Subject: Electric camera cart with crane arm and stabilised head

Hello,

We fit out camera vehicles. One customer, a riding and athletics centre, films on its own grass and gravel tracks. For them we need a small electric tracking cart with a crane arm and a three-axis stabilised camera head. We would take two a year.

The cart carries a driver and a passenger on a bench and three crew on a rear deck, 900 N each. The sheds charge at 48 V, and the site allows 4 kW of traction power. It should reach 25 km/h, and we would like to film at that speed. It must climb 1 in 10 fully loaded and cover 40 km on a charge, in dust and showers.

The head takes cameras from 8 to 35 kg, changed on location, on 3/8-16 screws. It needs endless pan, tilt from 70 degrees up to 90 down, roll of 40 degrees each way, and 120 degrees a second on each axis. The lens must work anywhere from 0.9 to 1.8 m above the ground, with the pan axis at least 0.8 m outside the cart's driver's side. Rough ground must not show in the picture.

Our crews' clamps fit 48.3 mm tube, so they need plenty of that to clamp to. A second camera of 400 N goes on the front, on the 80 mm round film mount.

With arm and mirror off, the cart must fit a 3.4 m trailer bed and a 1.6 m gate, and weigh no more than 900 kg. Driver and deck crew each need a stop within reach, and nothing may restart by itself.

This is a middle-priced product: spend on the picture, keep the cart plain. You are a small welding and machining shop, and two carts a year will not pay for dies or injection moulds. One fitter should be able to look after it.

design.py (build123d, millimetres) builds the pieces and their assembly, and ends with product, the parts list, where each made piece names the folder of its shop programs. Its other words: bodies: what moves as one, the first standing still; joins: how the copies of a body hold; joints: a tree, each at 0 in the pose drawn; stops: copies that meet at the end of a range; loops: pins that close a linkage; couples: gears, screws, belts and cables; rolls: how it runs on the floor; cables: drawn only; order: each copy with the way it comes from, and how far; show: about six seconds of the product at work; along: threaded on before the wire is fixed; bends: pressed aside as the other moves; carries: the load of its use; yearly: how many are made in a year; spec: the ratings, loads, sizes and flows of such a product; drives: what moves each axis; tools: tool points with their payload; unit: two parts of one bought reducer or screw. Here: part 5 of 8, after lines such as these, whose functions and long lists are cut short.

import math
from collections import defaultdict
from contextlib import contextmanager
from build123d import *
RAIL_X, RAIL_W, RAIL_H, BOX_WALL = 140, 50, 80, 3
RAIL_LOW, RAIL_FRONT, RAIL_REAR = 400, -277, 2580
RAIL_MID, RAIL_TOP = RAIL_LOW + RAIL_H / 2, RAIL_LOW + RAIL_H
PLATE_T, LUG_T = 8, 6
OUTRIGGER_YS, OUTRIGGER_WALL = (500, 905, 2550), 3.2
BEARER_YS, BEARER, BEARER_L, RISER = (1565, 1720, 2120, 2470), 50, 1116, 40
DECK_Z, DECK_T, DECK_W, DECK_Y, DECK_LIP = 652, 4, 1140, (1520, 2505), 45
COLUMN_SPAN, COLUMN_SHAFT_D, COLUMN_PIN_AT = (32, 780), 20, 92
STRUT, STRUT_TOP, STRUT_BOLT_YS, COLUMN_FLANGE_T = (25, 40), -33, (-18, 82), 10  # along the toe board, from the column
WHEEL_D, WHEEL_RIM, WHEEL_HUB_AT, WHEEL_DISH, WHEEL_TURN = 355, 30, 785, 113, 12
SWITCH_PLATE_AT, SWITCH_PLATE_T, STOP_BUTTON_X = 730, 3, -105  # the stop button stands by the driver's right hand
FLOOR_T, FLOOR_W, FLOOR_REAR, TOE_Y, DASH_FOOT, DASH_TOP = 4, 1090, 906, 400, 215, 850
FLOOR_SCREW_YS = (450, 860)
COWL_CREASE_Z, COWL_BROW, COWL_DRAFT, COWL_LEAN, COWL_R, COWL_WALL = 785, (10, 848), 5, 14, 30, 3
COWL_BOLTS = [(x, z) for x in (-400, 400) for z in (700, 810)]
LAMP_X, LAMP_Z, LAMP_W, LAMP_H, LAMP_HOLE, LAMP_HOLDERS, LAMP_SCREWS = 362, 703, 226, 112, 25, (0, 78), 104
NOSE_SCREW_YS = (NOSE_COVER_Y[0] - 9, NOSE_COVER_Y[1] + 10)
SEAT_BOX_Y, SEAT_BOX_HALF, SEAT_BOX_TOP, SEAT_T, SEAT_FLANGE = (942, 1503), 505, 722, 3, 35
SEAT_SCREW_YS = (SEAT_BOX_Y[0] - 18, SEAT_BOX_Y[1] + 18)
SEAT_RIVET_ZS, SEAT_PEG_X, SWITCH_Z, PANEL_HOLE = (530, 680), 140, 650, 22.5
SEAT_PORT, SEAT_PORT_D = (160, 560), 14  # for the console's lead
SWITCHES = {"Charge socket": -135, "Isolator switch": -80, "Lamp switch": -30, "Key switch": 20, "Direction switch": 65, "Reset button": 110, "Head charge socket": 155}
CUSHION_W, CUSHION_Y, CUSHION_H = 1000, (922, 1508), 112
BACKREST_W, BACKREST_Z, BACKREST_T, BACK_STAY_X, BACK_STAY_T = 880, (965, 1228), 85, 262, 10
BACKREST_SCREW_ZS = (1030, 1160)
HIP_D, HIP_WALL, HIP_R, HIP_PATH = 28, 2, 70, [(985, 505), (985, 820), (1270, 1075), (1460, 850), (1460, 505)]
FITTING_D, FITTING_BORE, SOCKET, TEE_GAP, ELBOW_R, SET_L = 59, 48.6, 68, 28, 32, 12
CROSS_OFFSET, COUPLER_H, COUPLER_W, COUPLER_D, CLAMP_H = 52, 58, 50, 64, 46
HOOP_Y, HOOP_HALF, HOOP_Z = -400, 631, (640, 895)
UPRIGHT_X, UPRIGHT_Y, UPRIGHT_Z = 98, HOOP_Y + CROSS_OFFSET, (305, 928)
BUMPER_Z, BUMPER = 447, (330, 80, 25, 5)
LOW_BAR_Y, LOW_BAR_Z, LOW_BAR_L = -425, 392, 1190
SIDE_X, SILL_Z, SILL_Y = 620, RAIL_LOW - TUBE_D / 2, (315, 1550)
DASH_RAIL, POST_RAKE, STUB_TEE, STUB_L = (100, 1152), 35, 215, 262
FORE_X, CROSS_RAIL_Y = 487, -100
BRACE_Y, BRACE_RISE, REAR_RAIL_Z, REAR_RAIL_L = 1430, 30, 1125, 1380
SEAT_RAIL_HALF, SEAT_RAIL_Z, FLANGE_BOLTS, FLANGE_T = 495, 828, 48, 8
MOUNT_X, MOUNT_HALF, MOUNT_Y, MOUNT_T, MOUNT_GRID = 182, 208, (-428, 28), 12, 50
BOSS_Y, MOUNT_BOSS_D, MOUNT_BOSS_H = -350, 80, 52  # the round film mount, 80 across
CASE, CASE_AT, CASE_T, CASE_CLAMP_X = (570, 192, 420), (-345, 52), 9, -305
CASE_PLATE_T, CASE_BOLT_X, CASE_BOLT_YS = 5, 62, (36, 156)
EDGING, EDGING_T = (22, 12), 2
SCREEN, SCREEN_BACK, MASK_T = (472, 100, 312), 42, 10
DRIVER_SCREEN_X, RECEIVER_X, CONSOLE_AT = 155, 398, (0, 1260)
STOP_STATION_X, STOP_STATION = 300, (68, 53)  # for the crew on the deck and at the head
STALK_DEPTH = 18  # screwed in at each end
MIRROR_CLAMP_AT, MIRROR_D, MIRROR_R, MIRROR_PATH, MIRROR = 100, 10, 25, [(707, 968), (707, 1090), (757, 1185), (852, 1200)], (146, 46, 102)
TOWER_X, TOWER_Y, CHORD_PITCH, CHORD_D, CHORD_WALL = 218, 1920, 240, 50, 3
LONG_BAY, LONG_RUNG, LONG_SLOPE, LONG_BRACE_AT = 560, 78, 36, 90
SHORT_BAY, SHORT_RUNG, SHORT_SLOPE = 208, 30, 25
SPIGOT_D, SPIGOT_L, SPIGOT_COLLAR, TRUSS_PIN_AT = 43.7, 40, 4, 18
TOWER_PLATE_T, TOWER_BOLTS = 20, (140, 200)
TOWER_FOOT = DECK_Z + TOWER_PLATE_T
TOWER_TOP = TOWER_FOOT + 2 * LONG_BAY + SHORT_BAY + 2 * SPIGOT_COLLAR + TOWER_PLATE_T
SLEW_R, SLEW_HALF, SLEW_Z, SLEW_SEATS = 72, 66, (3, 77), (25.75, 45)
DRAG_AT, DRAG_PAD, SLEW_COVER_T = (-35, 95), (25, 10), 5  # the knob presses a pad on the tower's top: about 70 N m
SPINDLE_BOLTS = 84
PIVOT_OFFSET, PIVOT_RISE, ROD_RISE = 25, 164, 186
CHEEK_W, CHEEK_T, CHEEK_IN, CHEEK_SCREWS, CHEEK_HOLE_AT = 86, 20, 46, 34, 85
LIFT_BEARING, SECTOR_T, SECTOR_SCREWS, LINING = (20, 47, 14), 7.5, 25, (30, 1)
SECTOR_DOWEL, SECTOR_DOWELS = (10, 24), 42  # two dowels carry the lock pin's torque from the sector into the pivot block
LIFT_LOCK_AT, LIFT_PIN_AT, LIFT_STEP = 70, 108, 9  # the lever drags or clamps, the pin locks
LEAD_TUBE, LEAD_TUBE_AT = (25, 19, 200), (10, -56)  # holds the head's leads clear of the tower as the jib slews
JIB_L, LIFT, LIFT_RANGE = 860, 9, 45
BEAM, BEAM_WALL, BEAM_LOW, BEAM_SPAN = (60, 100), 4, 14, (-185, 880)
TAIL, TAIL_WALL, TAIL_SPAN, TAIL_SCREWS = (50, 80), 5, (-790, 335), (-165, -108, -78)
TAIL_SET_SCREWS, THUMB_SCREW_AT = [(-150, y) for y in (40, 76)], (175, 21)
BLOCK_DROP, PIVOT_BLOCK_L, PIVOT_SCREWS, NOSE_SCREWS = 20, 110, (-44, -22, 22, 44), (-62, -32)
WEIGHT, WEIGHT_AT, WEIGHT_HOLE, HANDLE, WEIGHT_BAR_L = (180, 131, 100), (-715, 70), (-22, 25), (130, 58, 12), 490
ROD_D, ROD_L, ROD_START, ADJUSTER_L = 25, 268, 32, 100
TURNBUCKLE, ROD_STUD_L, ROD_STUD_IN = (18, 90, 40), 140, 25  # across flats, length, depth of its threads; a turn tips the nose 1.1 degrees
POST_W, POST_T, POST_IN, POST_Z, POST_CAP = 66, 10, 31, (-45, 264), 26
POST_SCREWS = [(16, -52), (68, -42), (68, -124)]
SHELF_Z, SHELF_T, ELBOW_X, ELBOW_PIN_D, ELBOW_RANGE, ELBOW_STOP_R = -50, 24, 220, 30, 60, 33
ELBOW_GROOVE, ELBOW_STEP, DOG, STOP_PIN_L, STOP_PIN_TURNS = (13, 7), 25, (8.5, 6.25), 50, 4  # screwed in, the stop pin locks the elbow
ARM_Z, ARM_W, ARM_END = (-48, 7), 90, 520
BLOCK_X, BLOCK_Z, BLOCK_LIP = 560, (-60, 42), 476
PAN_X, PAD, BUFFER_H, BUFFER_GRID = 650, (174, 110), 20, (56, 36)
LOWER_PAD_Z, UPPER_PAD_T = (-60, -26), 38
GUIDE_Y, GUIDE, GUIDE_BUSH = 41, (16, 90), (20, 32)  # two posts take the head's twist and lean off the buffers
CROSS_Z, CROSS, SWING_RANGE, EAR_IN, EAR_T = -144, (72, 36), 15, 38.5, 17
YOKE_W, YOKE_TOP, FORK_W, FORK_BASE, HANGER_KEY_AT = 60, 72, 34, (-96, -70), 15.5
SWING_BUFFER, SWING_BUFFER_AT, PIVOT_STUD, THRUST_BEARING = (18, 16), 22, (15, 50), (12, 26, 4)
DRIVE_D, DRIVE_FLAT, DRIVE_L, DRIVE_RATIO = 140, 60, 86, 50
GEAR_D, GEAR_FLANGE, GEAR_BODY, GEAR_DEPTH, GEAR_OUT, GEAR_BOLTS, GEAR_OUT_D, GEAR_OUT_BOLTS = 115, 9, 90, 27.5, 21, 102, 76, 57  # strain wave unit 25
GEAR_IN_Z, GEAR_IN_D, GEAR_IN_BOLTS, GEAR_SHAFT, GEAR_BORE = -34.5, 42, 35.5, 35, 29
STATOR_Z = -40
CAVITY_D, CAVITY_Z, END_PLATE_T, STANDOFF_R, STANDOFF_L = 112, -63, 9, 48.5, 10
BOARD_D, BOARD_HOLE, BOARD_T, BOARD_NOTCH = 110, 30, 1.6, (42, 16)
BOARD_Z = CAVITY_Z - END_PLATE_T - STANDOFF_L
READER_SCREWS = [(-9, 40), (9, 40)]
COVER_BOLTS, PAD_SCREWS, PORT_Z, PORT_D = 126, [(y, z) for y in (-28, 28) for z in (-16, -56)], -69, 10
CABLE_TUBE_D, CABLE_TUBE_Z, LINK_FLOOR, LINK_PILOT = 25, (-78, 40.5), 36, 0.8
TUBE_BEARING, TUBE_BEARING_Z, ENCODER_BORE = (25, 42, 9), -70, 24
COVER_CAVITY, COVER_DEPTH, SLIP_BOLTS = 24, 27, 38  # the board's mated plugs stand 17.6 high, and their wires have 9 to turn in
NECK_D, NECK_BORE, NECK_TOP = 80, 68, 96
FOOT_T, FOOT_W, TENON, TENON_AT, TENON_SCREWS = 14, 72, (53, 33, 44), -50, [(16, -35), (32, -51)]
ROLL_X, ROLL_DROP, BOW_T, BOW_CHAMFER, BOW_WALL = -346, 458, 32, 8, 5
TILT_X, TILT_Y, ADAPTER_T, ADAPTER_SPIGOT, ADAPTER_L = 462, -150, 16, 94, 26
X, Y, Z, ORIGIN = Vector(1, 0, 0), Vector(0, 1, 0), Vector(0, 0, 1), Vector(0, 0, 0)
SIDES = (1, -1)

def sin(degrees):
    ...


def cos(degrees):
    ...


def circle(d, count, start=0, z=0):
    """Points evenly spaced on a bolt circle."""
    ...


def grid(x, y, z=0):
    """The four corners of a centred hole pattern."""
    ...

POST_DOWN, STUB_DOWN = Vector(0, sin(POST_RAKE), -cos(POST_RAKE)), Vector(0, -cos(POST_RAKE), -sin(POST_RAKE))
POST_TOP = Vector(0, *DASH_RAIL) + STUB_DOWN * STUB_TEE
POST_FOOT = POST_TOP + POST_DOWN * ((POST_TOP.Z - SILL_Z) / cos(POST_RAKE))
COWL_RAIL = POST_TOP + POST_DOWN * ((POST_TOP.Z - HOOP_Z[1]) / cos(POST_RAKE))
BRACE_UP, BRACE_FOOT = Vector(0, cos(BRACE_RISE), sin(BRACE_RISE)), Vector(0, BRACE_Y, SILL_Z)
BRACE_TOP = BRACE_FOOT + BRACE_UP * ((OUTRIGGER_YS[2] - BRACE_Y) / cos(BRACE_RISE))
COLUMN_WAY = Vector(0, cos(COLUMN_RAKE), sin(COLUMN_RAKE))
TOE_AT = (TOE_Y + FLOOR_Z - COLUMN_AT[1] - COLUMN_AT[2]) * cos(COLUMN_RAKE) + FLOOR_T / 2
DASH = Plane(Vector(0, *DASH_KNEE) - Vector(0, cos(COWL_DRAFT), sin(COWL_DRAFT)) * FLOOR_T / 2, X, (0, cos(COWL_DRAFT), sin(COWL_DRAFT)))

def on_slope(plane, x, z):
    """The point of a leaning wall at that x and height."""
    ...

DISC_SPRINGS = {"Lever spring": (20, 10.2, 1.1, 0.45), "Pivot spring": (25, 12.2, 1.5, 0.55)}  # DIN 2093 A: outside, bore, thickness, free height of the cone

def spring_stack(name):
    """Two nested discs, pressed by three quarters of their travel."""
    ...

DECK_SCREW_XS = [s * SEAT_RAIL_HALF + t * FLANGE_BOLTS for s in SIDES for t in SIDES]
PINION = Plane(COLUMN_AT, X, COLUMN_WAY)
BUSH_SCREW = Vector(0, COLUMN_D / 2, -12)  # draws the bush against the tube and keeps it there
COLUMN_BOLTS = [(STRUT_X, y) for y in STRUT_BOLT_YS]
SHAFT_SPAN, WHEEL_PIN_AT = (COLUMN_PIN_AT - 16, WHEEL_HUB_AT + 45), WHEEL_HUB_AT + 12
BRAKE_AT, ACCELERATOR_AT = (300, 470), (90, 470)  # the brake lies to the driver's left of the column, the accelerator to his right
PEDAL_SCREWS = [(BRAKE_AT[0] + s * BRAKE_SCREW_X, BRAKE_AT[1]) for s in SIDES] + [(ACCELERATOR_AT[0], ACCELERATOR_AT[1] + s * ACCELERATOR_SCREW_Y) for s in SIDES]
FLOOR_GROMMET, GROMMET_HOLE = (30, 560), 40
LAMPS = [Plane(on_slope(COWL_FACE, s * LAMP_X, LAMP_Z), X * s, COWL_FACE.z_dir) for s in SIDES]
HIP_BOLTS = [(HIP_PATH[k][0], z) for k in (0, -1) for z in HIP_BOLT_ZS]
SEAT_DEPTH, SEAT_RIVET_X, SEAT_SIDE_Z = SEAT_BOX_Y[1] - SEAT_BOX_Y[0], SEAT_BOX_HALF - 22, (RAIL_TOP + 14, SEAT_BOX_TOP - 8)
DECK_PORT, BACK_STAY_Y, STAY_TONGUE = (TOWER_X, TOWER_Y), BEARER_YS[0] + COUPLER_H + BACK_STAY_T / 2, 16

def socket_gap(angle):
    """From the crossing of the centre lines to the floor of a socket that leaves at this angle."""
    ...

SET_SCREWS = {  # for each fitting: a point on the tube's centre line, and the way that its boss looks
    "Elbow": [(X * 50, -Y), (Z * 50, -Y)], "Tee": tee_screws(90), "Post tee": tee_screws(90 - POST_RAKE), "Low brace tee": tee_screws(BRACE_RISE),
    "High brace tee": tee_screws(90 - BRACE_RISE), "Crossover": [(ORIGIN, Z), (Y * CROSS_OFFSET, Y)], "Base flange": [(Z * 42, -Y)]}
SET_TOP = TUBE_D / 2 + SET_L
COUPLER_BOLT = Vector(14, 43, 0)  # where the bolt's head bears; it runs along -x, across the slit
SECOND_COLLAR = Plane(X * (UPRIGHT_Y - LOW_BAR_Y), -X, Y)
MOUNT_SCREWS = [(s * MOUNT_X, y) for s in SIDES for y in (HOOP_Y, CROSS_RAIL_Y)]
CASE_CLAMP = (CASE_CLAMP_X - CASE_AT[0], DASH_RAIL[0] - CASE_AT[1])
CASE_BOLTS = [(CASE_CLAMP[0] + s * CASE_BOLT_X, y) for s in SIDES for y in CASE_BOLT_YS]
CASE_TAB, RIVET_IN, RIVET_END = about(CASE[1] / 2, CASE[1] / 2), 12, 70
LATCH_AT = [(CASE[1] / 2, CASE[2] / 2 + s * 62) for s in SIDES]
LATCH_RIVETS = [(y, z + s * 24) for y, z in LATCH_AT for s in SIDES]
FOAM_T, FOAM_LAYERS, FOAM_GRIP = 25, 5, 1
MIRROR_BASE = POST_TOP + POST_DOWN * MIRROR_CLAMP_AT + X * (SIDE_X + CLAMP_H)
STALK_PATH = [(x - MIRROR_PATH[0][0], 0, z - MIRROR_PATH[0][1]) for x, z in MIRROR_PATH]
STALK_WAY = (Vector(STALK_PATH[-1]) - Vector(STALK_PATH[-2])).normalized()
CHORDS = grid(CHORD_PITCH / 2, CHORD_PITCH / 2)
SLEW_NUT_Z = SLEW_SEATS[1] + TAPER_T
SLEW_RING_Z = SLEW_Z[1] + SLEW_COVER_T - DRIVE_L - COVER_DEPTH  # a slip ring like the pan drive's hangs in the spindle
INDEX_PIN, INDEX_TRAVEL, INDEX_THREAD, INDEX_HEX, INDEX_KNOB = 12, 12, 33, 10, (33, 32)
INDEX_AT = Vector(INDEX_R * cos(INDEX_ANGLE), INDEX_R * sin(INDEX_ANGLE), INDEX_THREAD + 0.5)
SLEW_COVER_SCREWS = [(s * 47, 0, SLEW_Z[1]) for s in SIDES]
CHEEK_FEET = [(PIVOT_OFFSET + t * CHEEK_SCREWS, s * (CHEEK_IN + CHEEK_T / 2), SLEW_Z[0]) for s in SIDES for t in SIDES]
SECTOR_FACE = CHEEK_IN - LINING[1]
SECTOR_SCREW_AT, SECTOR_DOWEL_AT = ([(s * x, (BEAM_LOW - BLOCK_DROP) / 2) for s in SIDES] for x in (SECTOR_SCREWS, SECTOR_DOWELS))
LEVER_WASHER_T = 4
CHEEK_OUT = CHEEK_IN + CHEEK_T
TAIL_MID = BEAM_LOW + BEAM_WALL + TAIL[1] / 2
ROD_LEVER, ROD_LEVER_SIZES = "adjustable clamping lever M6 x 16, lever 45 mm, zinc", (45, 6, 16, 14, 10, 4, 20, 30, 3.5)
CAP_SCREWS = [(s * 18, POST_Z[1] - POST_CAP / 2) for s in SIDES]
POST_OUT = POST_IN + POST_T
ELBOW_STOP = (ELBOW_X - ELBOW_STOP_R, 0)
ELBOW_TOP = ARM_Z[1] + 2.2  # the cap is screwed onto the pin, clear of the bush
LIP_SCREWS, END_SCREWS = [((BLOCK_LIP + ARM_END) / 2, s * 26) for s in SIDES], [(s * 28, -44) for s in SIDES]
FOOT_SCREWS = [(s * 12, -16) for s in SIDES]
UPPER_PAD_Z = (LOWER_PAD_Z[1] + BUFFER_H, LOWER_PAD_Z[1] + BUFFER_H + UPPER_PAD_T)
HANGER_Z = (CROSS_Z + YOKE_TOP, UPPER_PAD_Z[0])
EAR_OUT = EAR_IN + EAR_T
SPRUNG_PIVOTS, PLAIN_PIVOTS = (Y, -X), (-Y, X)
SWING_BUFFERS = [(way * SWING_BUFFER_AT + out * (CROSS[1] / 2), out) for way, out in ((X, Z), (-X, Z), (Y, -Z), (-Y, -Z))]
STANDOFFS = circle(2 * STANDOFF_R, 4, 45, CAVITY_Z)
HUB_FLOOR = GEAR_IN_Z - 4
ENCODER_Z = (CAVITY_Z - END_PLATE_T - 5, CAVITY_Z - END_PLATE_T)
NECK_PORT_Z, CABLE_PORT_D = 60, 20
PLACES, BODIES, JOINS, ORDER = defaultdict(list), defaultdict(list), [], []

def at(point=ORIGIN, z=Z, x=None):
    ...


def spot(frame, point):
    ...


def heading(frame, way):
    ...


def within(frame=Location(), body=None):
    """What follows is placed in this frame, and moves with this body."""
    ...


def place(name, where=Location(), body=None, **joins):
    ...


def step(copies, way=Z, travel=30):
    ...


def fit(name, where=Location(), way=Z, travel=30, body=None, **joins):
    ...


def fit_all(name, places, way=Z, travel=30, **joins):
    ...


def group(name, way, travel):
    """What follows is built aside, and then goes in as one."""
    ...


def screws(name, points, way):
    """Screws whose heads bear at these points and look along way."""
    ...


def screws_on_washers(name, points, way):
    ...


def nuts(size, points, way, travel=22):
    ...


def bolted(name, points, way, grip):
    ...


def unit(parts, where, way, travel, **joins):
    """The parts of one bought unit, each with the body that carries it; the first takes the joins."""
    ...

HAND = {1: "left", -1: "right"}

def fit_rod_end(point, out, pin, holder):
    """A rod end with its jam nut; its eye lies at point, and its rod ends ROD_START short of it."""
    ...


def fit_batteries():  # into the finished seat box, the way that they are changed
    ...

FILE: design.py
def fit_body():
    fit("Nose cover", Pos(0, 0, RAIL_TOP))
    screws_on_washers("Cap screw M6x16", [(s * RAIL_X, y, RAIL_TOP + 4) for s in SIDES for y in NOSE_SCREW_YS], Z)
    with group("floor", COLUMN_WAY, 60):
        floor = fit("Floor")
        fit("Panel grommet", Pos(*FLOOR_GROMMET, RAIL_TOP + FLOOR_T), Z, 12, snap=floor)
        unit([("Brake pedal base", None), ("Brake pedal", "brake pedal")], Pos(*BRAKE_AT, RAIL_TOP + FLOOR_T), Z, 30)
        unit([("Pedal base", None), ("Pedal", "accelerator")], Pos(*ACCELERATOR_AT, RAIL_TOP + FLOOR_T), Z, 30)
        bolted("Cap screw M6x16", [(*p, RAIL_TOP + FLOOR_T + 4) for p in PEDAL_SCREWS], Z, 4 + FLOOR_T)
    screws("Button screw M6x12", [(s * RAIL_X, y, RAIL_TOP + FLOOR_T) for s in SIDES for y in FLOOR_SCREW_YS], Z)
    with within(PINION.location):
        shaft = fit("Column shaft", travel=40, body="steering wheel")
        fit("Pinion pin", at((-COLUMN_SHAFT_D / 2, 0, COLUMN_PIN_AT), X), X, 26, "steering wheel", press=shaft)
        with group("column", Z, SHAFT_SPAN[1]):
            tube = fit("Column tube", Pos(0, 0, COLUMN_SPAN[0]))
            fit("Column flange", Pos(0, 0, TOE_AT), -Z, 60, weld=tube)
            fit("Switch plate", Pos(0, 0, SWITCH_PLATE_AT), Z, 60, weld=tube)
            fit("Stop button", Pos(STOP_BUTTON_X, 0, SWITCH_PLATE_AT + SWITCH_PLATE_T), Z, 55)
            fit("Panel nut", at((STOP_BUTTON_X, 0, SWITCH_PLATE_AT), -Z), -Z, 50)
            fit("Column bush", Pos(0, 0, COLUMN_SPAN[1]))
            screws("Tapping screw 2.9x9.5", [BUSH_SCREW + Z * COLUMN_SPAN[1]], Y)
        screws("Bolt M10x30", [(*p, TOE_AT + COLUMN_FLANGE_T) for p in COLUMN_BOLTS], Z)
        fit("Steering wheel", Pos(0, 0, WHEEL_HUB_AT), Z, 60, "steering wheel")
        fit("Wheel pin", at((-25, 0, WHEEL_PIN_AT), X), X, 56, "steering wheel", press=shaft)
    with group("cowl", -DASH.z_dir, 60):
        fit("Cowl")
        for lamp in LAMPS:
            with within(lamp.location):
                step([place("Lamp housing"), place("Headlamp lens"), place("Amber lens")], Z, 70)
                bolted("Cap screw M4x16", [(s * LAMP_SCREWS, 0, 4) for s in SIDES], Z, 4 + COWL_WALL)
    screws("Button screw M6x16", [on_slope(DASH, *p) + DASH.z_dir * FLOOR_T for p in COWL_BOLTS], DASH.z_dir)
    fit_all("Large washer", [at(on_slope(DASH, *p) - DASH.z_dir * COWL_WALL, -DASH.z_dir) for p in COWL_BOLTS], -DASH.z_dir, 14)
    nuts(6, [on_slope(DASH, *p) - DASH.z_dir * (COWL_WALL + 1.6) for p in COWL_BOLTS], -DASH.z_dir, 14)
    with group("seat box", Z, 320):
        fit_all("Seat wall", [at((0, y, RAIL_TOP), Z, X * s) for s, y in zip(SIDES, SEAT_BOX_Y)])
        for s in SIDES:
            fit("Seat side", at((s * SEAT_BOX_HALF, SEAT_BOX_Y[s > 0], sum(SEAT_SIDE_Z) / 2), X * s, Z), X * s, 60)
            x = s * (SEAT_BOX_HALF + SEAT_T + HIP_D / 2)
            fit("Hip rail", Pos(x, 0, 0), X * s)
            fit_all("Hip rail core", [Pos(x, *HIP_PATH[k]) for k in (0, -1)], -Z, 200)
            bolted("Bolt M6x40", [(x + s * HIP_D / 2, *p) for p in HIP_BOLTS], X * s, HIP_D + SEAT_T)
        for t, y in zip((-1, 1), SEAT_BOX_Y):
            screws("Rivet 4x6", [(s * SEAT_RIVET_X, y + t * SEAT_T, z) for s in SIDES for z in SEAT_RIVET_ZS], Y * t)
        fit("Seat grommet", at((SEAT_PORT[0], SEAT_BOX_Y[0], SEAT_PORT[1]), -Y), -Y, 12, snap="Seat wall-1")
        for name, x in SWITCHES.items():
            fit(name, at((x, SEAT_BOX_Y[0], SWITCH_Z), -Y), -Y, 55)
        fit_all("Panel nut", [at((x, SEAT_BOX_Y[0] + SEAT_T, SWITCH_Z), Y) for x in SWITCHES.values()], Y, 50)
    screws("Cap screw M6x10", [(s * RAIL_X, y, RAIL_TOP + SEAT_T) for s in SIDES for y in SEAT_SCREW_YS], Z)
    fit_batteries()
    deck = fit("Deck", at((0, 0, DECK_Z), Z, Y), Z, 60)
    screws("Button screw M6x12", [(x, y, DECK_Z) for y in BEARER_YS[2:] for x in DECK_SCREW_XS], Z)
    fit("Panel grommet", Pos(*DECK_PORT, DECK_Z), Z, 12, snap=deck)
    cushion = fit("Cushion", Pos(0, sum(CUSHION_Y) / 2, SEAT_BOX_TOP), rests=["Seat wall-1", "Seat wall-2"])
    fit("Console", Pos(*CONSOLE_AT, SEAT_BOX_TOP + CUSHION_H), rests=cushion)


def tube(name, start, run, way=None, travel=45):
    return fit(name, at(start, run), run if way is None else way, travel)


def fitting(name, where, way, travel=45):
    """A slip-on fitting, with the set screws that hold it."""
    fit(name, where, way, travel)
    for point, out in SET_SCREWS[name]:
        screws("Set screw M12x12", [spot(where, point + out * SET_TOP)], heading(where, out))


def elbow_at(point, a, b, bosses):
    return at(point, b, a) if a.cross(b).dot(bosses) > 0 else at(point, a, b)


def tee_at(point, socket, bosses):
    return at(point, bosses.cross(socket), socket)


def clamp_on(name, where, rail, way, travel, screw="Bolt M10x45", bolt_travel=50):
    clamp = fit(name, where, way, travel, clamp=rail)
    fit(screw, where * at(COUPLER_BOLT, X, Z), heading(where, X), bolt_travel)
    return clamp


def fit_seat_rail(y, clamps):
    top, end = Vector(0, y, SEAT_RAIL_Z), SEAT_RAIL_HALF - ELBOW_R
    with group(f"seat rail {y}", Z, 30):
        rail = tube("Seat rail", top - X * end, X)
        for name, x, foot, turn in clamps:
            clamp_on(name, at(top + X * x, X * turn, foot), rail, X * math.copysign(1, x), end - abs(x) + 40)
        for s in SIDES:
            corner = top + X * (s * SEAT_RAIL_HALF)
            fitting("Elbow", elbow_at(corner, X * -s, -Z, -Y), X * s)
            tube("Seat post", corner - Z * ELBOW_R, -Z)
            fitting("Base flange", Pos(corner.X, y, DECK_Z), -Z, 70)
    screws("Cap screw M6x20", [(x, y, DECK_Z + FLANGE_T) for x in DECK_SCREW_XS], Z)


def fit_seat_rails():
    y, behind = BEARER_YS[0] + COUPLER_H, BEARER_YS[0] + COUPLER_H + BACK_STAY_T
    fit_seat_rail(BEARER_YS[0], [("Half coupler", s * BACK_STAY_X, Y, -1) for s in SIDES])
    fit_all("Back stay", [at((s * BACK_STAY_X, behind, SEAT_RAIL_Z), -Y, X) for s in SIDES], Z)
    screws("Cap screw M10x25", [(s * BACK_STAY_X, behind, SEAT_RAIL_Z) for s in SIDES], Y)
    fit("Backrest", at((0, y, sum(BACKREST_Z) / 2), -Y, X), -Y)
    screws("Cap screw M8x25", [(s * BACK_STAY_X, behind, z) for s in SIDES for z in BACKREST_SCREW_ZS], Y)
    fit_seat_rail(BEARER_YS[1], [("Rail clamp", x, Z, 1) for x in (STOP_STATION_X, RECEIVER_X)])
    fit("Stop station", Pos(STOP_STATION_X, BEARER_YS[1], SEAT_RAIL_Z + CLAMP_H), Z, 20)
    fit("Video receiver", Pos(RECEIVER_X, BEARER_YS[1], SEAT_RAIL_Z + CLAMP_H), Z, 20)


def fit_side_frame(s):
    out, rear = X * s, Vector(s * SIDE_X, OUTRIGGER_YS[2], SILL_Z)
    sill = lambda y: Vector(s * SIDE_X, y, SILL_Z)
    side = lambda point: point + out * SIDE_X
    with group(HAND[s] + " side frame", out, 60):
        tube("Sill", sill(SILL_Y[0]), Y)
        for y in OUTRIGGER_YS[1::-1]:
            fitting("Tee", tee_at(sill(y), -out, -Z), -Y, y - SILL_Y[0] + 40)
        fitting("Post tee", at(side(POST_FOOT), -Y, Z), -Y, 120)
        fitting("Low brace tee", at(side(BRACE_FOOT), Y, Z), Y, 170)
        post = tube("Front post", side(POST_FOOT) - POST_DOWN * socket_gap(90 - POST_RAKE), -POST_DOWN)
        fitting("Tee", tee_at(side(COWL_RAIL), -out, -STUB_DOWN), -POST_DOWN, 200)
        if s > 0:
            clamp_on("Rail clamp", at(MIRROR_BASE - X * CLAMP_H, -POST_DOWN, X), post, -POST_DOWN, 120)
        fitting("Tee", tee_at(side(POST_TOP), POST_DOWN, out), -POST_DOWN)
        corner = side(Vector(0, *DASH_RAIL))
        tube("Dash stub", corner + STUB_DOWN * ELBOW_R, STUB_DOWN, -STUB_DOWN, 100)
        fitting("Elbow", elbow_at(corner, -out, STUB_DOWN, -POST_DOWN), -STUB_DOWN)
        tube("Side brace", side(BRACE_FOOT) + BRACE_UP * socket_gap(BRACE_RISE), BRACE_UP)
        fitting("High brace tee", at(side(BRACE_TOP), -Z, -Y), BRACE_UP)
        tube("Rear post", rear - Z * 36, Z, -Z, 160)
        fitting("Tee", tee_at(rear, -out, Y), -Z, 80)
        fitting("Tee", tee_at((rear.X, rear.Y, REAR_RAIL_Z), -Z, Y), Z)


def fit_cage():
    fit_side_frame(-1)
    with group("cowl rail", X, 45):
        tube("Cowl rail", COWL_RAIL - X * (SIDE_X - TEE_GAP), X)
        for s in SIDES:
            fitting("Tee", tee_at(COWL_RAIL + X * (s * FORE_X), -Y, Z), X * s, 150)
    with group("dash rail", X, 45):
        rail = tube("Dash rail", (ELBOW_R - SIDE_X, *DASH_RAIL), X)
        clamp_on("Rail clamp", at((CASE_CLAMP_X, *DASH_RAIL), X, Z), rail, -X, 330, "Tommy screw")
        clamp_on("Rail clamp", at((DRIVER_SCREEN_X, *DASH_RAIL), -X, Z), rail, X, 480)
    fit_side_frame(1)
    tube("Rear rail", (-REAR_RAIL_L / 2, OUTRIGGER_YS[2], REAR_RAIL_Z), X, X, REAR_RAIL_L)
    web = RAIL_FRONT - PLATE_T
    fit("Bumper channel", at((0, web, BUMPER_Z), X, Z), -Y)
    with group("front frame", -Y, 60):
        hoop = lambda x, k: Vector(x, HOOP_Y, HOOP_Z[k])
        rails = fit_all("Hoop rail", [at(hoop(ELBOW_R - HOOP_HALF, k), X) for k in (0, 1)])
        for s in SIDES:
            for k in (0, 1):
                fitting("Crossover", Pos(hoop(s * UPRIGHT_X, k)), X * s, HOOP_HALF - UPRIGHT_X)
            clamp_on("Half coupler", at(hoop(s * MOUNT_X, 1), X, Z), rails[1], X * s, HOOP_HALF - MOUNT_X, "Bolt M10x80", 85)
            fitting("Tee", tee_at(hoop(s * FORE_X, 1), Y, Z), X * s, 160)
            with group(HAND[s] + " hoop end", X * s, 45):
                tube("Hoop end", hoop(s * HOOP_HALF, 0) + Z * ELBOW_R, Z)
                for k, way in ((0, Z), (1, -Z)):
                    fitting("Elbow", elbow_at(hoop(s * HOOP_HALF, k), X * -s, way, -Y), -way)
            tube("Fore rail", hoop(s * FORE_X, 1) + Y * TEE_GAP, Y)
        with group("cross rail", Y, 140):
            middle = Vector(0, CROSS_RAIL_Y, HOOP_Z[1])
            rail = tube("Cross rail", middle - X * (FORE_X - TEE_GAP), X)
            for s in SIDES:
                clamp_on("Half coupler", at(middle + X * (s * MOUNT_X), X, Z), rail, X * s, FORE_X - MOUNT_X + 10)
                fitting("Tee", tee_at(middle + X * (s * FORE_X), X * -s, Z), X * s)
        couplers = []
        for s in SIDES:
            foot = Vector(s * UPRIGHT_X, UPRIGHT_Y, 0)
            upright = tube("Upright", foot + Z * UPRIGHT_Z[0], Z, Z, UPRIGHT_Z[1] - UPRIGHT_Z[0])
            clamp_on("Half coupler", at(foot + Z * BUMPER_Z, Z * -s, Y), upright, -Z, 180)
            low = at(foot + Z * LOW_BAR_Z, -Z, -Y)
            with group(HAND[s] + " double coupler", -Z, 130):
                couplers.append(clamp_on("Double coupler", low, upright, -Z, 0))
                second = low * SECOND_COLLAR.location
                screws("Bolt M10x45", [spot(second, COUPLER_BOLT)], heading(second, X))
        fit("Low bar", at((-LOW_BAR_L / 2, LOW_BAR_Y, LOW_BAR_Z), X), X, LOW_BAR_L, clamp=couplers)
    screws("Bolt M10x30", [(s * UPRIGHT_X, RAIL_FRONT, BUMPER_Z) for s in SIDES], Y)
    with within(Pos(0, 0, HOOP_Z[1] + COUPLER_H)):
        with group("front mount", Z, 30):
            fit("Mounting plate")
            fit("Mounting boss", Pos(0, BOSS_Y, MOUNT_T))
            screws("Bolt M12x35", [(0, BOSS_Y, 0)], -Z)
        screws("Bolt M10x25", [(*p, MOUNT_T) for p in MOUNT_SCREWS], Z)


def fit_plugs():
    for name, length, ends in (("Dash stub", STUB_L - ELBOW_R, [1]), ("Low bar", LOW_BAR_L, [0, 1]), ("Rear rail", REAR_RAIL_L, [0, 1]), ("Sill", SILL_Y[1] - SILL_Y[0], [0, 1]),
                               ("Upright", 0, [0]), ("Rear post", 0, [0])):
        for k, where in enumerate(PLACES[name]):
            for end in ends:
                out = heading(where, Z if end else -Z)
                fit("Tube plug", at(spot(where, Z * (end * length)), out), out, 20, press=f"{name}-{k + 1}")


CASE_FRAME = Pos(*CASE_AT, DASH_RAIL[1] + CLAMP_H + CASE_PLATE_T)
MONITOR_BACK = at((0, SCREEN_BACK, CASE[2] / 2), -Y, X)
DRIVER_SCREEN = Vector(DRIVER_SCREEN_X, DASH_RAIL[0], DASH_RAIL[1] + CLAMP_H)


def fit_monitors():
    w, depth, high = CASE
    middle, walls = Vector(0, depth / 2, high / 2), ((Z, high, w), (-Z, high, w), (X, w, high), (-X, w, high))
    with within(CASE_FRAME):
        with group("case", Z, 30):
            tops = step([place("Case floor"), place("Case top", Pos(0, 0, high - CASE_T))])
            sides = [fit("Case side", at((s * w / 2, 0, high / 2), X * -s, Z * s), X * s, glue=tops) for s in SIDES]
            for out, across, length in walls:
                for face in (Y, -Y):
                    corner = at(middle + out * (across / 2 + EDGING_T) + face * (depth / 2 + EDGING_T), face.cross(out), -face)
                    fit("Long edging" if length == w else "Short edging", corner, out)
                    screws("Rivet 4x11", [spot(corner, (EDGING_T + RIVET_IN, 0, s * (length / 2 - RIVET_END))) for s in SIDES], out)
            for s in SIDES:
                for y, z in LATCH_AT:
                    latch = fit("Case latch", at((s * w / 2, y, z), X * s, Z * s), X * s)
                    fit_all("Rivet 4x11", [at((s * (w / 2 + 2), *p), X * s) for p in LATCH_RIVETS if abs(p[1] - z) < 30], X * s, 15, stake=latch)
            fit("Case plate", way=-Z)
            fit_all("Large washer", [Pos(*p, CASE_T) for p in CASE_BOLTS], Z, 10)
            bolted("Button screw M6x25", [(*p, CASE_T + 1.6) for p in CASE_BOLTS], Z, CASE_PLATE_T + CASE_T + 1.6)
        fit("Button screw M10x20", Pos(*CASE_CLAMP, 0), Z, 60)
        foams = [fit("Foam frame", MONITOR_BACK * Pos(0, 0, -k * FOAM_T), Y, depth, glue=tops + sides) for k in range(FOAM_LAYERS)]
        monitor = fit("Monitor", MONITOR_BACK, Y, depth, press=foams[1:])
        fit("Monitor mask", MONITOR_BACK, -Y, 60, glue=monitor)
    fit("Driver monitor", Pos(DRIVER_SCREEN), Z, 20)
    fit("Mirror swivel", Pos(MIRROR_BASE), X, 20)
    with within(Pos(MIRROR_PATH[0][0], MIRROR_BASE.Y, MIRROR_PATH[0][1])):
        with group("mirror stalk", Z, 24):
            fit("Mirror stalk")
            fit("Jam nut M10", Pos(0, 0, STALK_DEPTH), -Z, 24)
            fit("Jam nut M10", at(Vector(STALK_PATH[-1]) - STALK_WAY * STALK_DEPTH, -STALK_WAY), STALK_WAY, 28)
        fit("Mirror", Pos(STALK_PATH[-1]), STALK_WAY, 24)


TOWER = Pos(TOWER_X, TOWER_Y, 0)
CORNERS = [Vector(p) for p in CHORDS]


def truss_pins(z):
    for corner in CORNERS:
        out = corner.normalized()
        chord = min((c for c in TRUSS_CHORDS if c[1] == corner and c[2] < z < c[3]))[0]
        fit("Truss pin", at(corner + Z * z + out * CHORD_D / 2, out), out, CHORD_D + 5, press=chord)


TRUSS_CHORDS = []


def fit_bay(name, foot, long):
    length, rung, slope = (LONG_BAY, LONG_RUNG, LONG_SLOPE) if long else (SHORT_BAY, SHORT_RUNG, SHORT_SLOPE)
    kind = "Long" if long else "Short"
    with group(name, Z, SPIGOT_L + 10):
        chords = fit_all(kind + " chord", [at(c + Z * foot, Z, c) for c in CORNERS])
        TRUSS_CHORDS.extend((copy, c, foot, foot + length) for copy, c in zip(chords, CORNERS))
        for out in (X, Y, -X, -Y):
            run, middle = Z.cross(out), out * (CHORD_PITCH / 2) + Z * (foot + length / 2)
            pair = [copy for copy, c in zip(chords, CORNERS) if c.dot(out) > 0]
            fit_all("Rung", [at(middle + Z * (s * (length / 2 - rung)), run) for s in SIDES], out, 40, weld=pair)
            braces = [(s, s * LONG_BRACE_AT) for s in SIDES] if long else [(1, 0)]
            fit_all(kind + " diagonal", [at(middle + Z * z, run * cos(slope) + Z * (s * sin(slope)), Z * (s * cos(slope)) - run * sin(slope)) for s, z in braces], out, 40, weld=pair)
    truss_pins(foot + TRUSS_PIN_AT)
    return foot + length


def fit_tower_base():
    with within(TOWER):
        with group("tower base", Z, 30):
            fit("Tower base", Pos(0, 0, DECK_Z))
            fit_all("Half spigot", [at(c + Z * TOWER_FOOT, Z, c) for c in CORNERS])
            screws("Cap screw M10x20", [c + Z * (DECK_Z + 11) for c in CORNERS], -Z)
        bolted("Bolt M12x90", grid(*TOWER_BOLTS, TOWER_FOOT), Z, TOWER_PLATE_T + DECK_T + BEARER)


def fit_tower():
    with within(TOWER):
        z = fit_bay("low bay", TOWER_FOOT, True)
        for name, long in (("middle bay", False), ("top bay", True)):
            fit_all("Truss spigot", [at(c + Z * (z + SPIGOT_COLLAR / 2), Z, c) for c in CORNERS], Z, SPIGOT_L + 10)
            truss_pins(z - TRUSS_PIN_AT)
            z = fit_bay(name, z + SPIGOT_COLLAR, long)
        with group("tower top", Z, SPIGOT_L + 10), within(Pos(0, 0, TOWER_TOP)):
            fit("Tower top")
            fit_all("Half spigot", [at(c - Z * TOWER_PLATE_T, -Z, c) for c in CORNERS], -Z)
            screws("Cap screw M10x20", [c - Z * 11 for c in CORNERS], Z)
            fit("Slew spindle", way=-Z, travel=100)
            screws("Cap screw M10x30", circle(SPINDLE_BOLTS, 4, 45, -TOWER_PLATE_T - 12), -Z)
        truss_pins(z - TRUSS_PIN_AT)


SLEW = Pos(TOWER_X, TOWER_Y, TOWER_TOP)
JIB_WAY = Vector(cos(LIFT), 0, sin(LIFT))
LIFT_PIN = spot(SLEW, (PIVOT_OFFSET, 0, PIVOT_RISE))
NOSE_PIN = LIFT_PIN + JIB_WAY * JIB_L
JIB = at(LIFT_PIN, -Y, JIB_WAY)
SWING_CENTRE = NOSE_PIN + (PAN_X, 0, CROSS_Z)


def fit_slip_ring(body, tube):
    with group(f"slip ring {len(PLACES['Slip ring']) + 1}", -Z, 50):
        rotor = unit([("Slip ring", None), ("Slip ring rotor", body)], Location(), -Z, 0)[1]
        fit("Rubber bush", Pos(0, 0, CABLE_TUBE_Z[0]), travel=12, body=body, press=[rotor, tube])


def fit_springs(name, z):
    for k in (0, 1):
        fit(name, Pos(0, 0, z + k * DISC_SPRINGS[name][2]), Z, 35)
    return z + spring_stack(name)


def fit_fork():
    rings, (far, near) = [("Slew cone", "chassis"), ("Slew cup", "fork")], [at((PIVOT_OFFSET, s * CHEEK_IN, PIVOT_RISE), Y * s, X * -s) for s in SIDES]
    with within(SLEW, "fork"):
        with group("fork", Z, 90):
            housing = fit("Slew housing")
            for z, way in zip(SLEW_SEATS, (-Z, Z)):
                JOINS.append([unit(rings, at(Z * z, way), way, 40, press="Slew spindle-1")[1], housing, "press"])
            with group("near cheek", Z, 30), within(near):
                fit("Fork cheek")
                fit("Arm switch", Pos(0, CHEEK_HOLE_AT, 0), Z, 50)
                fit("Switch nut", at((0, CHEEK_HOLE_AT, 0), -Z), -Z, 25)
            with group("lock cheek", Z, 30), within(far):
                plate = fit("Lock cheek")
                fit("Lead tube", Pos(LEAD_TUBE_AT), press=plate)
                fit("Drag lining", Pos(0, LIFT_LOCK_AT, -LINING[1]), -Z, glue=plate)
            screws("Cap screw M8x70", [(x, y, z + 20) for x, y, z in CHEEK_FEET], -Z)
            fit("Drag pad", Pos(DRAG_AT), -Z)
        fit("Slew nut", Pos(0, 0, SLEW_NUT_Z), body="chassis")
        fit("Slew cover", way=-X, travel=130)
        screws("Cap screw M4x12", [Vector(p) + Z * SLEW_COVER_T for p in SLEW_COVER_SCREWS], Z)
        with within(at(Z * SLEW_RING_Z, -Z, X)):
            fit_slip_ring("chassis", "Slew spindle-1")
            screws("Cap screw M3x8", circle(SLIP_BOLTS, 3, 90, -DRIVE_L - COVER_DEPTH - 3), -Z)
        fit("Drag knob", Pos(*DRAG_AT, DRAG_PAD[1] + 50), Z, 50)
        unit([("Index body", None), ("Index pin", "slew pin")], Pos(INDEX_AT), Z, 50)


TAIL_CLAMPS, PLATFORM_CLAMPS = [], []

def fit_jib():
    with within(JIB, "jib"):
        with group("beam", Y, 260):
            middle = BEAM_LOW + BEAM[1] / 2
            beam = fit("Jib beam", at((BEAM_SPAN[0], middle, 0), X, -Z))
            with group("tail", -X, TAIL_SPAN[1] - BEAM_SPAN[0] + 10):
                tail = fit("Jib tail", at((TAIL_SPAN[0], TAIL_MID, 0), X, -Z), body="tail")
                fit("Tail plug", at((TAIL_SPAN[0], TAIL_MID, 0), -X, Z), -X, 20, "tail", press=tail)
                fit("Tail nut plate", at(Y * (BEAM_LOW + BEAM_WALL + TAIL_WALL), Y, X), X, TAIL_SPAN[1] - BEAM_SPAN[0])
                fit("Tail guide", at(Y * (BEAM_LOW + BEAM_WALL), Y, X), X + Y * 0.13, TAIL_SPAN[1] + PIVOT_BLOCK_L / 2 + 10)
            TAIL_CLAMPS.extend(screws("Cap screw M8x20", [(x, BEAM_LOW, 0) for x in TAIL_SCREWS], -Y))
            with group("pivot block", -Y, 30):
                saddle = fit("Pivot block")
                fit_all("Dowel 10x24", [Pos(*p, -(BEAM[0] + SECTOR_DOWEL[1]) / 2) for p in SECTOR_DOWEL_AT], -Z, 16, press=saddle)
            screws("Cap screw M8x45", [(x, 9 - BLOCK_DROP, 0) for x in PIVOT_SCREWS], -Y)
            with group("brake sector", -Z, 20):
                fit("Brake sector", Pos(0, 0, -SECTOR_FACE))
                fit("Sector nut", Rot(0, 0, -LIFT) * Pos(0, LIFT_LOCK_AT, SECTOR_T - SECTOR_FACE), Z, 12, "fork")
            screws("Cap screw M8x20", [(*p, 9 - SECTOR_FACE) for p in SECTOR_SCREW_AT], -Z)
            for s in SIDES:  # these take up the tail's side play
                screws("Set screw M6x6", [(*p, s * (TAIL[0] / 2 + 6)) for p in TAIL_SET_SCREWS], Z * s)
            screws("Thumb screw M6x20", [(THUMB_SCREW_AT[0], TAIL_MID + TAIL[1] / 2 + 20, THUMB_SCREW_AT[1])], Y)
            with within(Pos(JIB_L, 0, 0)):
                fit("Nose nut plate", at(Y * (BEAM_LOW + BEAM_WALL), Y, X), X, 130)
                nose = fit("Nose block", way=-Y)
                screws("Cap screw M10x35", [(x, 15 - BLOCK_DROP, 0) for x in NOSE_SCREWS], -Y)
                fit("Beam plug", at((BEAM_SPAN[1] - JIB_L, middle, 0), X, Z), X, 20, press=beam)
                for s in SIDES:
                    fit("Nose bush", at(Z * (s * (BEAM[0] / 2 - 0.1)), Z * s), Z * s, 22, press=nose)
        for s, plate in zip(SIDES, ("Fork cheek-1", "Lock cheek-1")):
            fit("Axle spacer", at(Z * (s * BEAM[0] / 2), Z * s), Z * s, 45)
            unit([("Lift bearing outer", "fork"), ("Lift bearing inner", "jib")], at(Z * (s * (CHEEK_OUT - LIFT_BEARING[2])), Z * s), Z * s, 18, press=plate)
        fit("Lift axle", travel=140)
        for s in SIDES:
            fit("Axle disc", at(Z * (s * CHEEK_OUT), Z * s), Z * s)
            screws("Cap screw M10x25", [Z * (s * (CHEEK_OUT + 8))], Z * s)
    with within(at(LIFT_PIN + (0, CHEEK_IN, LIFT_PIN_AT), Y, Z), "fork"):
        with group("lift pin", Z, 50):
            unit([("Index body", None), ("Index pin", "lift pin")], Pos(0, 0, INDEX_THREAD), Z, 0)
            fit("Jam nut M20", Pos(0, 0, CHEEK_T), -Z, 45)
    with within(at(LIFT_PIN + (0, CHEEK_OUT, LIFT_LOCK_AT), Y, X), "fork"):
        fit("Lever washer")
        unit([("Lift lever insert", None), ("Lift lever", None)], Pos(0, 0, fit_springs("Lever spring", LEVER_WASHER_T)), Z, 45)
    with within(at(NOSE_PIN, -Y, X), "nose post"):
        with group("nose post", X, 120):
            with within(at(ORIGIN, Y, X)):
                bracket = fit("Nose bracket")
                fit("Elbow pin", Pos(ELBOW_X, 0, 0), -Z, 100, press=bracket)
            for s, z in zip(SIDES, (POST_IN, -POST_OUT)):
                fit("Post plate", Pos(0, 0, z), Z * s)
                screws("Button screw M10x25", [(*p, s * POST_OUT) for p in POST_SCREWS], Z * s)
            fit("Post cap", way=Y)
            for s in SIDES:
                screws("Button screw M6x20", [(*p, s * POST_OUT) for p in CAP_SCREWS], Z * s)
        fit("Nose pin", travel=120)
        fit("Washer M12", at(Z * -POST_OUT, -Z), -Z)
        nuts(12, [Z * (-POST_OUT - 2.5)], -Z, 28)
    with within(at(LIFT_PIN + Z * ROD_RISE, -Y, JIB_WAY), "levelling rod"):
        ends = ((0, -X, "fork", "Fork spacer", CHEEK_OUT, "Bolt M12x150"), (JIB_L, X, "nose post", "Post spacer", POST_OUT, "Bolt M12x100"))
        with group("levelling rod", Y, 20):
            fit("Turnbuckle", at(X * (JIB_L / 2), X, Z))
            fit("Rod adjuster", at(X * (JIB_L / 2), Y, X), X, ADJUSTER_L + 5)
            unit([("Rod lever insert", None), ("Rod lever", None)], at((JIB_L / 2, TURNBUCKLE[0] / 2 + ROD_LEVER_SIZES[2], 0), Y, X), Y, 20)
            for (x, out, holder, *_), stud in zip(ends, (f"Stud M12x{ROD_STUD_L}", "Left-hand stud")):
                bar_end = X * x - out * (ROD_START + ROD_L)
                fit(stud, at(bar_end + out * ROD_STUD_IN, out), out, 45)
                fit("Jam nut M12", at(bar_end, -out), out, ROD_STUD_IN + 10)
                fit("Levelling bar", at(X * x - out * ROD_START, -out), out)
                fit_rod_end(X * x, out, Y, holder)
        for x, out, holder, spacer, outside, bolt in ends:
            with within(Pos(x, 0, 0), holder):
                fit_all(spacer, [at(Z * (s * 8), Z * s) for s in SIDES], out, 60)
                bolted(bolt, [Z * outside], Z, 2 * outside)


def fit_weights():
    with within(JIB * Pos(WEIGHT_AT), "tail"):
        fit(f"Stud M20x{WEIGHT_BAR_L}", Pos(0, 0, WEIGHT_BAR_L / 2), Z, WEIGHT_BAR_L)
        for s in SIDES:
            for k in (0, 1):
                middle = s * (TAIL[0] / 2 + (k + 0.5) * WEIGHT[2])
                with group(f"weight {len(PLACES['Counterweight']) + 1}", Z * s, WEIGHT_BAR_L / 2), within(Pos(-WEIGHT_HOLE[0], -WEIGHT_HOLE[1], middle)):
                    weight = fit("Counterweight", Pos(0, 0, -WEIGHT[2] / 2))
                    fit("Weight handle", Pos(0, WEIGHT[1] / 2, 0), Y, weld=weight)
            stack = TAIL[0] / 2 + 2 * WEIGHT[2]
            with within(at(Z * (s * stack), Z * s, X * s)):
                fit("Weight collar", travel=WEIGHT_BAR_L / 2 - stack + 10)
                screws("Set screw M6x12", [(0, -22, 6)], -Y)


def fit_isolator():
    with within(Pos(NOSE_PIN), "isolator arm"):
        with group("isolator arm", Z, 70):
            arm = fit("Isolator arm")
            for z, way in zip(ARM_Z, (-Z, Z)):
                fit("Elbow bush", at((ELBOW_X, 0, z), way), way, press=arm)
            with group("isolator block", X + Z, 70):
                fit("Isolator block")
                fit("Lower pad", Pos(PAN_X, 0, 0), X)
                screws("Cap screw M8x45", [(ARM_END + 10, *p) for p in END_SCREWS], -X)
            screws("Cap screw M8x40", [(*p, BLOCK_Z[1] - 10) for p in LIP_SCREWS], Z)
            screws("Cap screw M8x45", [(BLOCK_X - 10, *p) for p in FOOT_SCREWS], X)
            with within(Pos(PAN_X, 0, 0)):
                fit_all("Buffer", [Pos(p) for p in grid(*BUFFER_GRID, LOWER_PAD_Z[1])])
                screws("Cap screw M6x16", grid(*BUFFER_GRID, LOWER_PAD_Z[1] - 11), -Z)
                fit_all("Dowel 16x90", [Pos(0, s * GUIDE_Y, LOWER_PAD_Z[0]) for s in SIDES], Z, 40, press="Lower pad-1")
                with group("upper pad", Z, 45):
                    pad = fit("Upper pad")
                    fit_all("Guide bush", [Pos(0, s * GUIDE_Y, UPPER_PAD_Z[0]) for s in SIDES], -Z, 40, press=pad)
                screws("Cap screw M6x16", grid(*BUFFER_GRID, UPPER_PAD_Z[0] + 11), Z)
                fit("Dowel 10x45", at((PAD[0] / 2 - 21, 0, sum(UPPER_PAD_Z) / 2), X), X, press=pad)
        with within(body="nose post"):
            fit("Elbow cap", Pos(ELBOW_X, 0, ELBOW_TOP))
            screws("Cap screw M12x35", [(ELBOW_X, 0, ELBOW_TOP + 16)], Z)
        fit("Stop pin", Pos(*ELBOW_STOP, ARM_Z[0] + ELBOW_GROOVE[1] - 0.5), -Z, 45, "elbow lock")
        with within(Pos(PAN_X, 0, 0)):
            with group("hanger", -Z, 80):
                hanger = fit("Hanger sleeve")
                for z, out in zip(HANGER_Z, (-Z, Z)):
                    fit("Dowel 6x20", at(Vector(HANGER_KEY_AT, 0, z) - out * 10, out), out, 15, press=hanger)
            with group("universal joint", -Z, 30), within(Pos(0, 0, CROSS_Z)):
                fit("Upper yoke")
                with group("cross", -Z, 60), within(body="cross"):
                    cross = fit("Joint cross")
                    for point, out in SWING_BUFFERS:
                        fit("Swing buffer", at(point, out), out, 12, glue=cross)
                fit("Lower fork", way=-Z, travel=60, body="neck")
                for way in PLAIN_PIVOTS + SPRUNG_PIVOTS:
                    with within(at(way * (CROSS[0] / 2), way, Z.cross(way)), "cross"):
                        if way in PLAIN_PIVOTS:
                            fit("Friction washer", way=X, travel=45)
                            fit("Shoulder screw", travel=45)
                        else:
                            ear = EAR_OUT - CROSS[0] / 2
                            fit("Friction lining", way=X, travel=50, glue=cross)
                            fit("Pivot stud", travel=45)
                            fit("Thrust bearing", Pos(0, 0, ear), Z, 35)
                            nuts(12, [Z * fit_springs("Pivot spring", ear + THRUST_BEARING[2])], Z, 28)
            screws("Cap screw M16x110", [Z * (UPPER_PAD_Z[1] - 17)], Z)


PAN_SEAT = SWING_CENTRE + Z * (FORK_BASE[0] - NECK_TOP)
NECK_PORT = at((0, NECK_D / 2, NECK_PORT_Z), Y)
HEAD = Pos(PAN_SEAT - Z * ROLL_DROP)
TILT_CENTRE = spot(HEAD, (ROLL_X + TILT_X, 0, 0))
DRIVES = {"pan": Pos(PAN_SEAT), "roll": at(spot(HEAD, X * ROLL_X), X, Z), "tilt": at(TILT_CENTRE + Y * TILT_Y, Y, X)}
DRIVE_BODIES = {"pan": ("pan arm", "neck"), "roll": ("pan arm", "roll arm"), "tilt": ("roll arm", "cradle")}  # housing, output


def build_drive(axis, link, cover):
    (case, output), rotor = DRIVE_BODIES[axis], axis + " rotor"
    with within(body=case):
        housing = fit("Drive housing")
        motor = at(Z * STATOR_Z, -Z, X) * Rot(0, 0, -10)
        unit([("Stator", case), ("Windings", case), ("Motor leads", case)], motor, -Z, 60, glue=housing)
        unit([("Reducer", case), ("Reducer output", output), ("Reducer input", rotor)], Location(), Z, 45)
        screws("Cap screw M4x16", circle(GEAR_BOLTS, 12, z=GEAR_FLANGE), Z)
        with within(body=rotor):
            with group(rotor, -Z, 70):
                hub = fit("Rotor hub")
                fit("Rotor", motor, -Z, 40, glue=hub)
            screws("Cap screw M3x8", circle(GEAR_IN_BOLTS, 6, z=HUB_FLOOR), -Z)
        with group(axis + " end plate", -Z, 35):
            plate = fit("End plate", Pos(0, 0, CAVITY_Z))
            unit([("Rotor bearing outer", case), ("Rotor bearing inner", rotor)], Pos(0, 0, CAVITY_Z - 7), Z, 12, glue=plate)
        JOINS.append([f"Rotor bearing inner-{len(PLACES['Rotor hub'])}", hub, "press"])
        fit_all("Standoff", [at(Vector(p) - Z * END_PLATE_T, -Z) for p in STANDOFFS], -Z)
        with within(body=output):
            fit(link)
            screws("Cap screw M4x20", circle(GEAR_OUT_BOLTS, 12, z=LINK_FLOOR), Z)
            with group(axis + " cable tube", -Z, 130):
                way = fit("Cable tube")
                JOINS.append([unit([("Tube bearing inner", output), ("Tube bearing outer", rotor)], Pos(0, 0, TUBE_BEARING_Z), -Z, 22, press=way)[1], hub, "glue"])
                step([place("Encoder ring", glue=way), place("Encoder reader", body=case)], -Z, 20)
            fit("Tube nut", Pos(0, 0, LINK_FLOOR), Z, 70)
        screws("Cap screw M3x12", [(*p, ENCODER_Z[0]) for p in READER_SCREWS], -Z)
        fit("Driver board", at(Z * BOARD_Z, -Z, X), -Z)
        screws("Cap screw M4x8", circle(2 * STANDOFF_R, 4, 45, BOARD_Z - BOARD_T), -Z)
        fit(cover, Pos(0, 0, -DRIVE_L), -Z)
        screws("Cap screw M4x16", circle(COVER_BOLTS, 4, 45, -DRIVE_L - 8), -Z)
    return way


def on_flat(s):
    return at(X * (s * DRIVE_FLAT), Z, X * s)


def fit_foot(s):
    with within(on_flat(s)):
        fit("Arm foot", way=X)
        screws("Cap screw M6x16", [(FOOT_T - 7, *p) for p in PAD_SCREWS], X)


def fit_pad_cover(name, s):
    with within(on_flat(s)):
        fit(name, way=X)
        screws_on_washers("Cap screw M6x16", [(6, *p) for p in (PAD_SCREWS[0], PAD_SCREWS[3])], X)
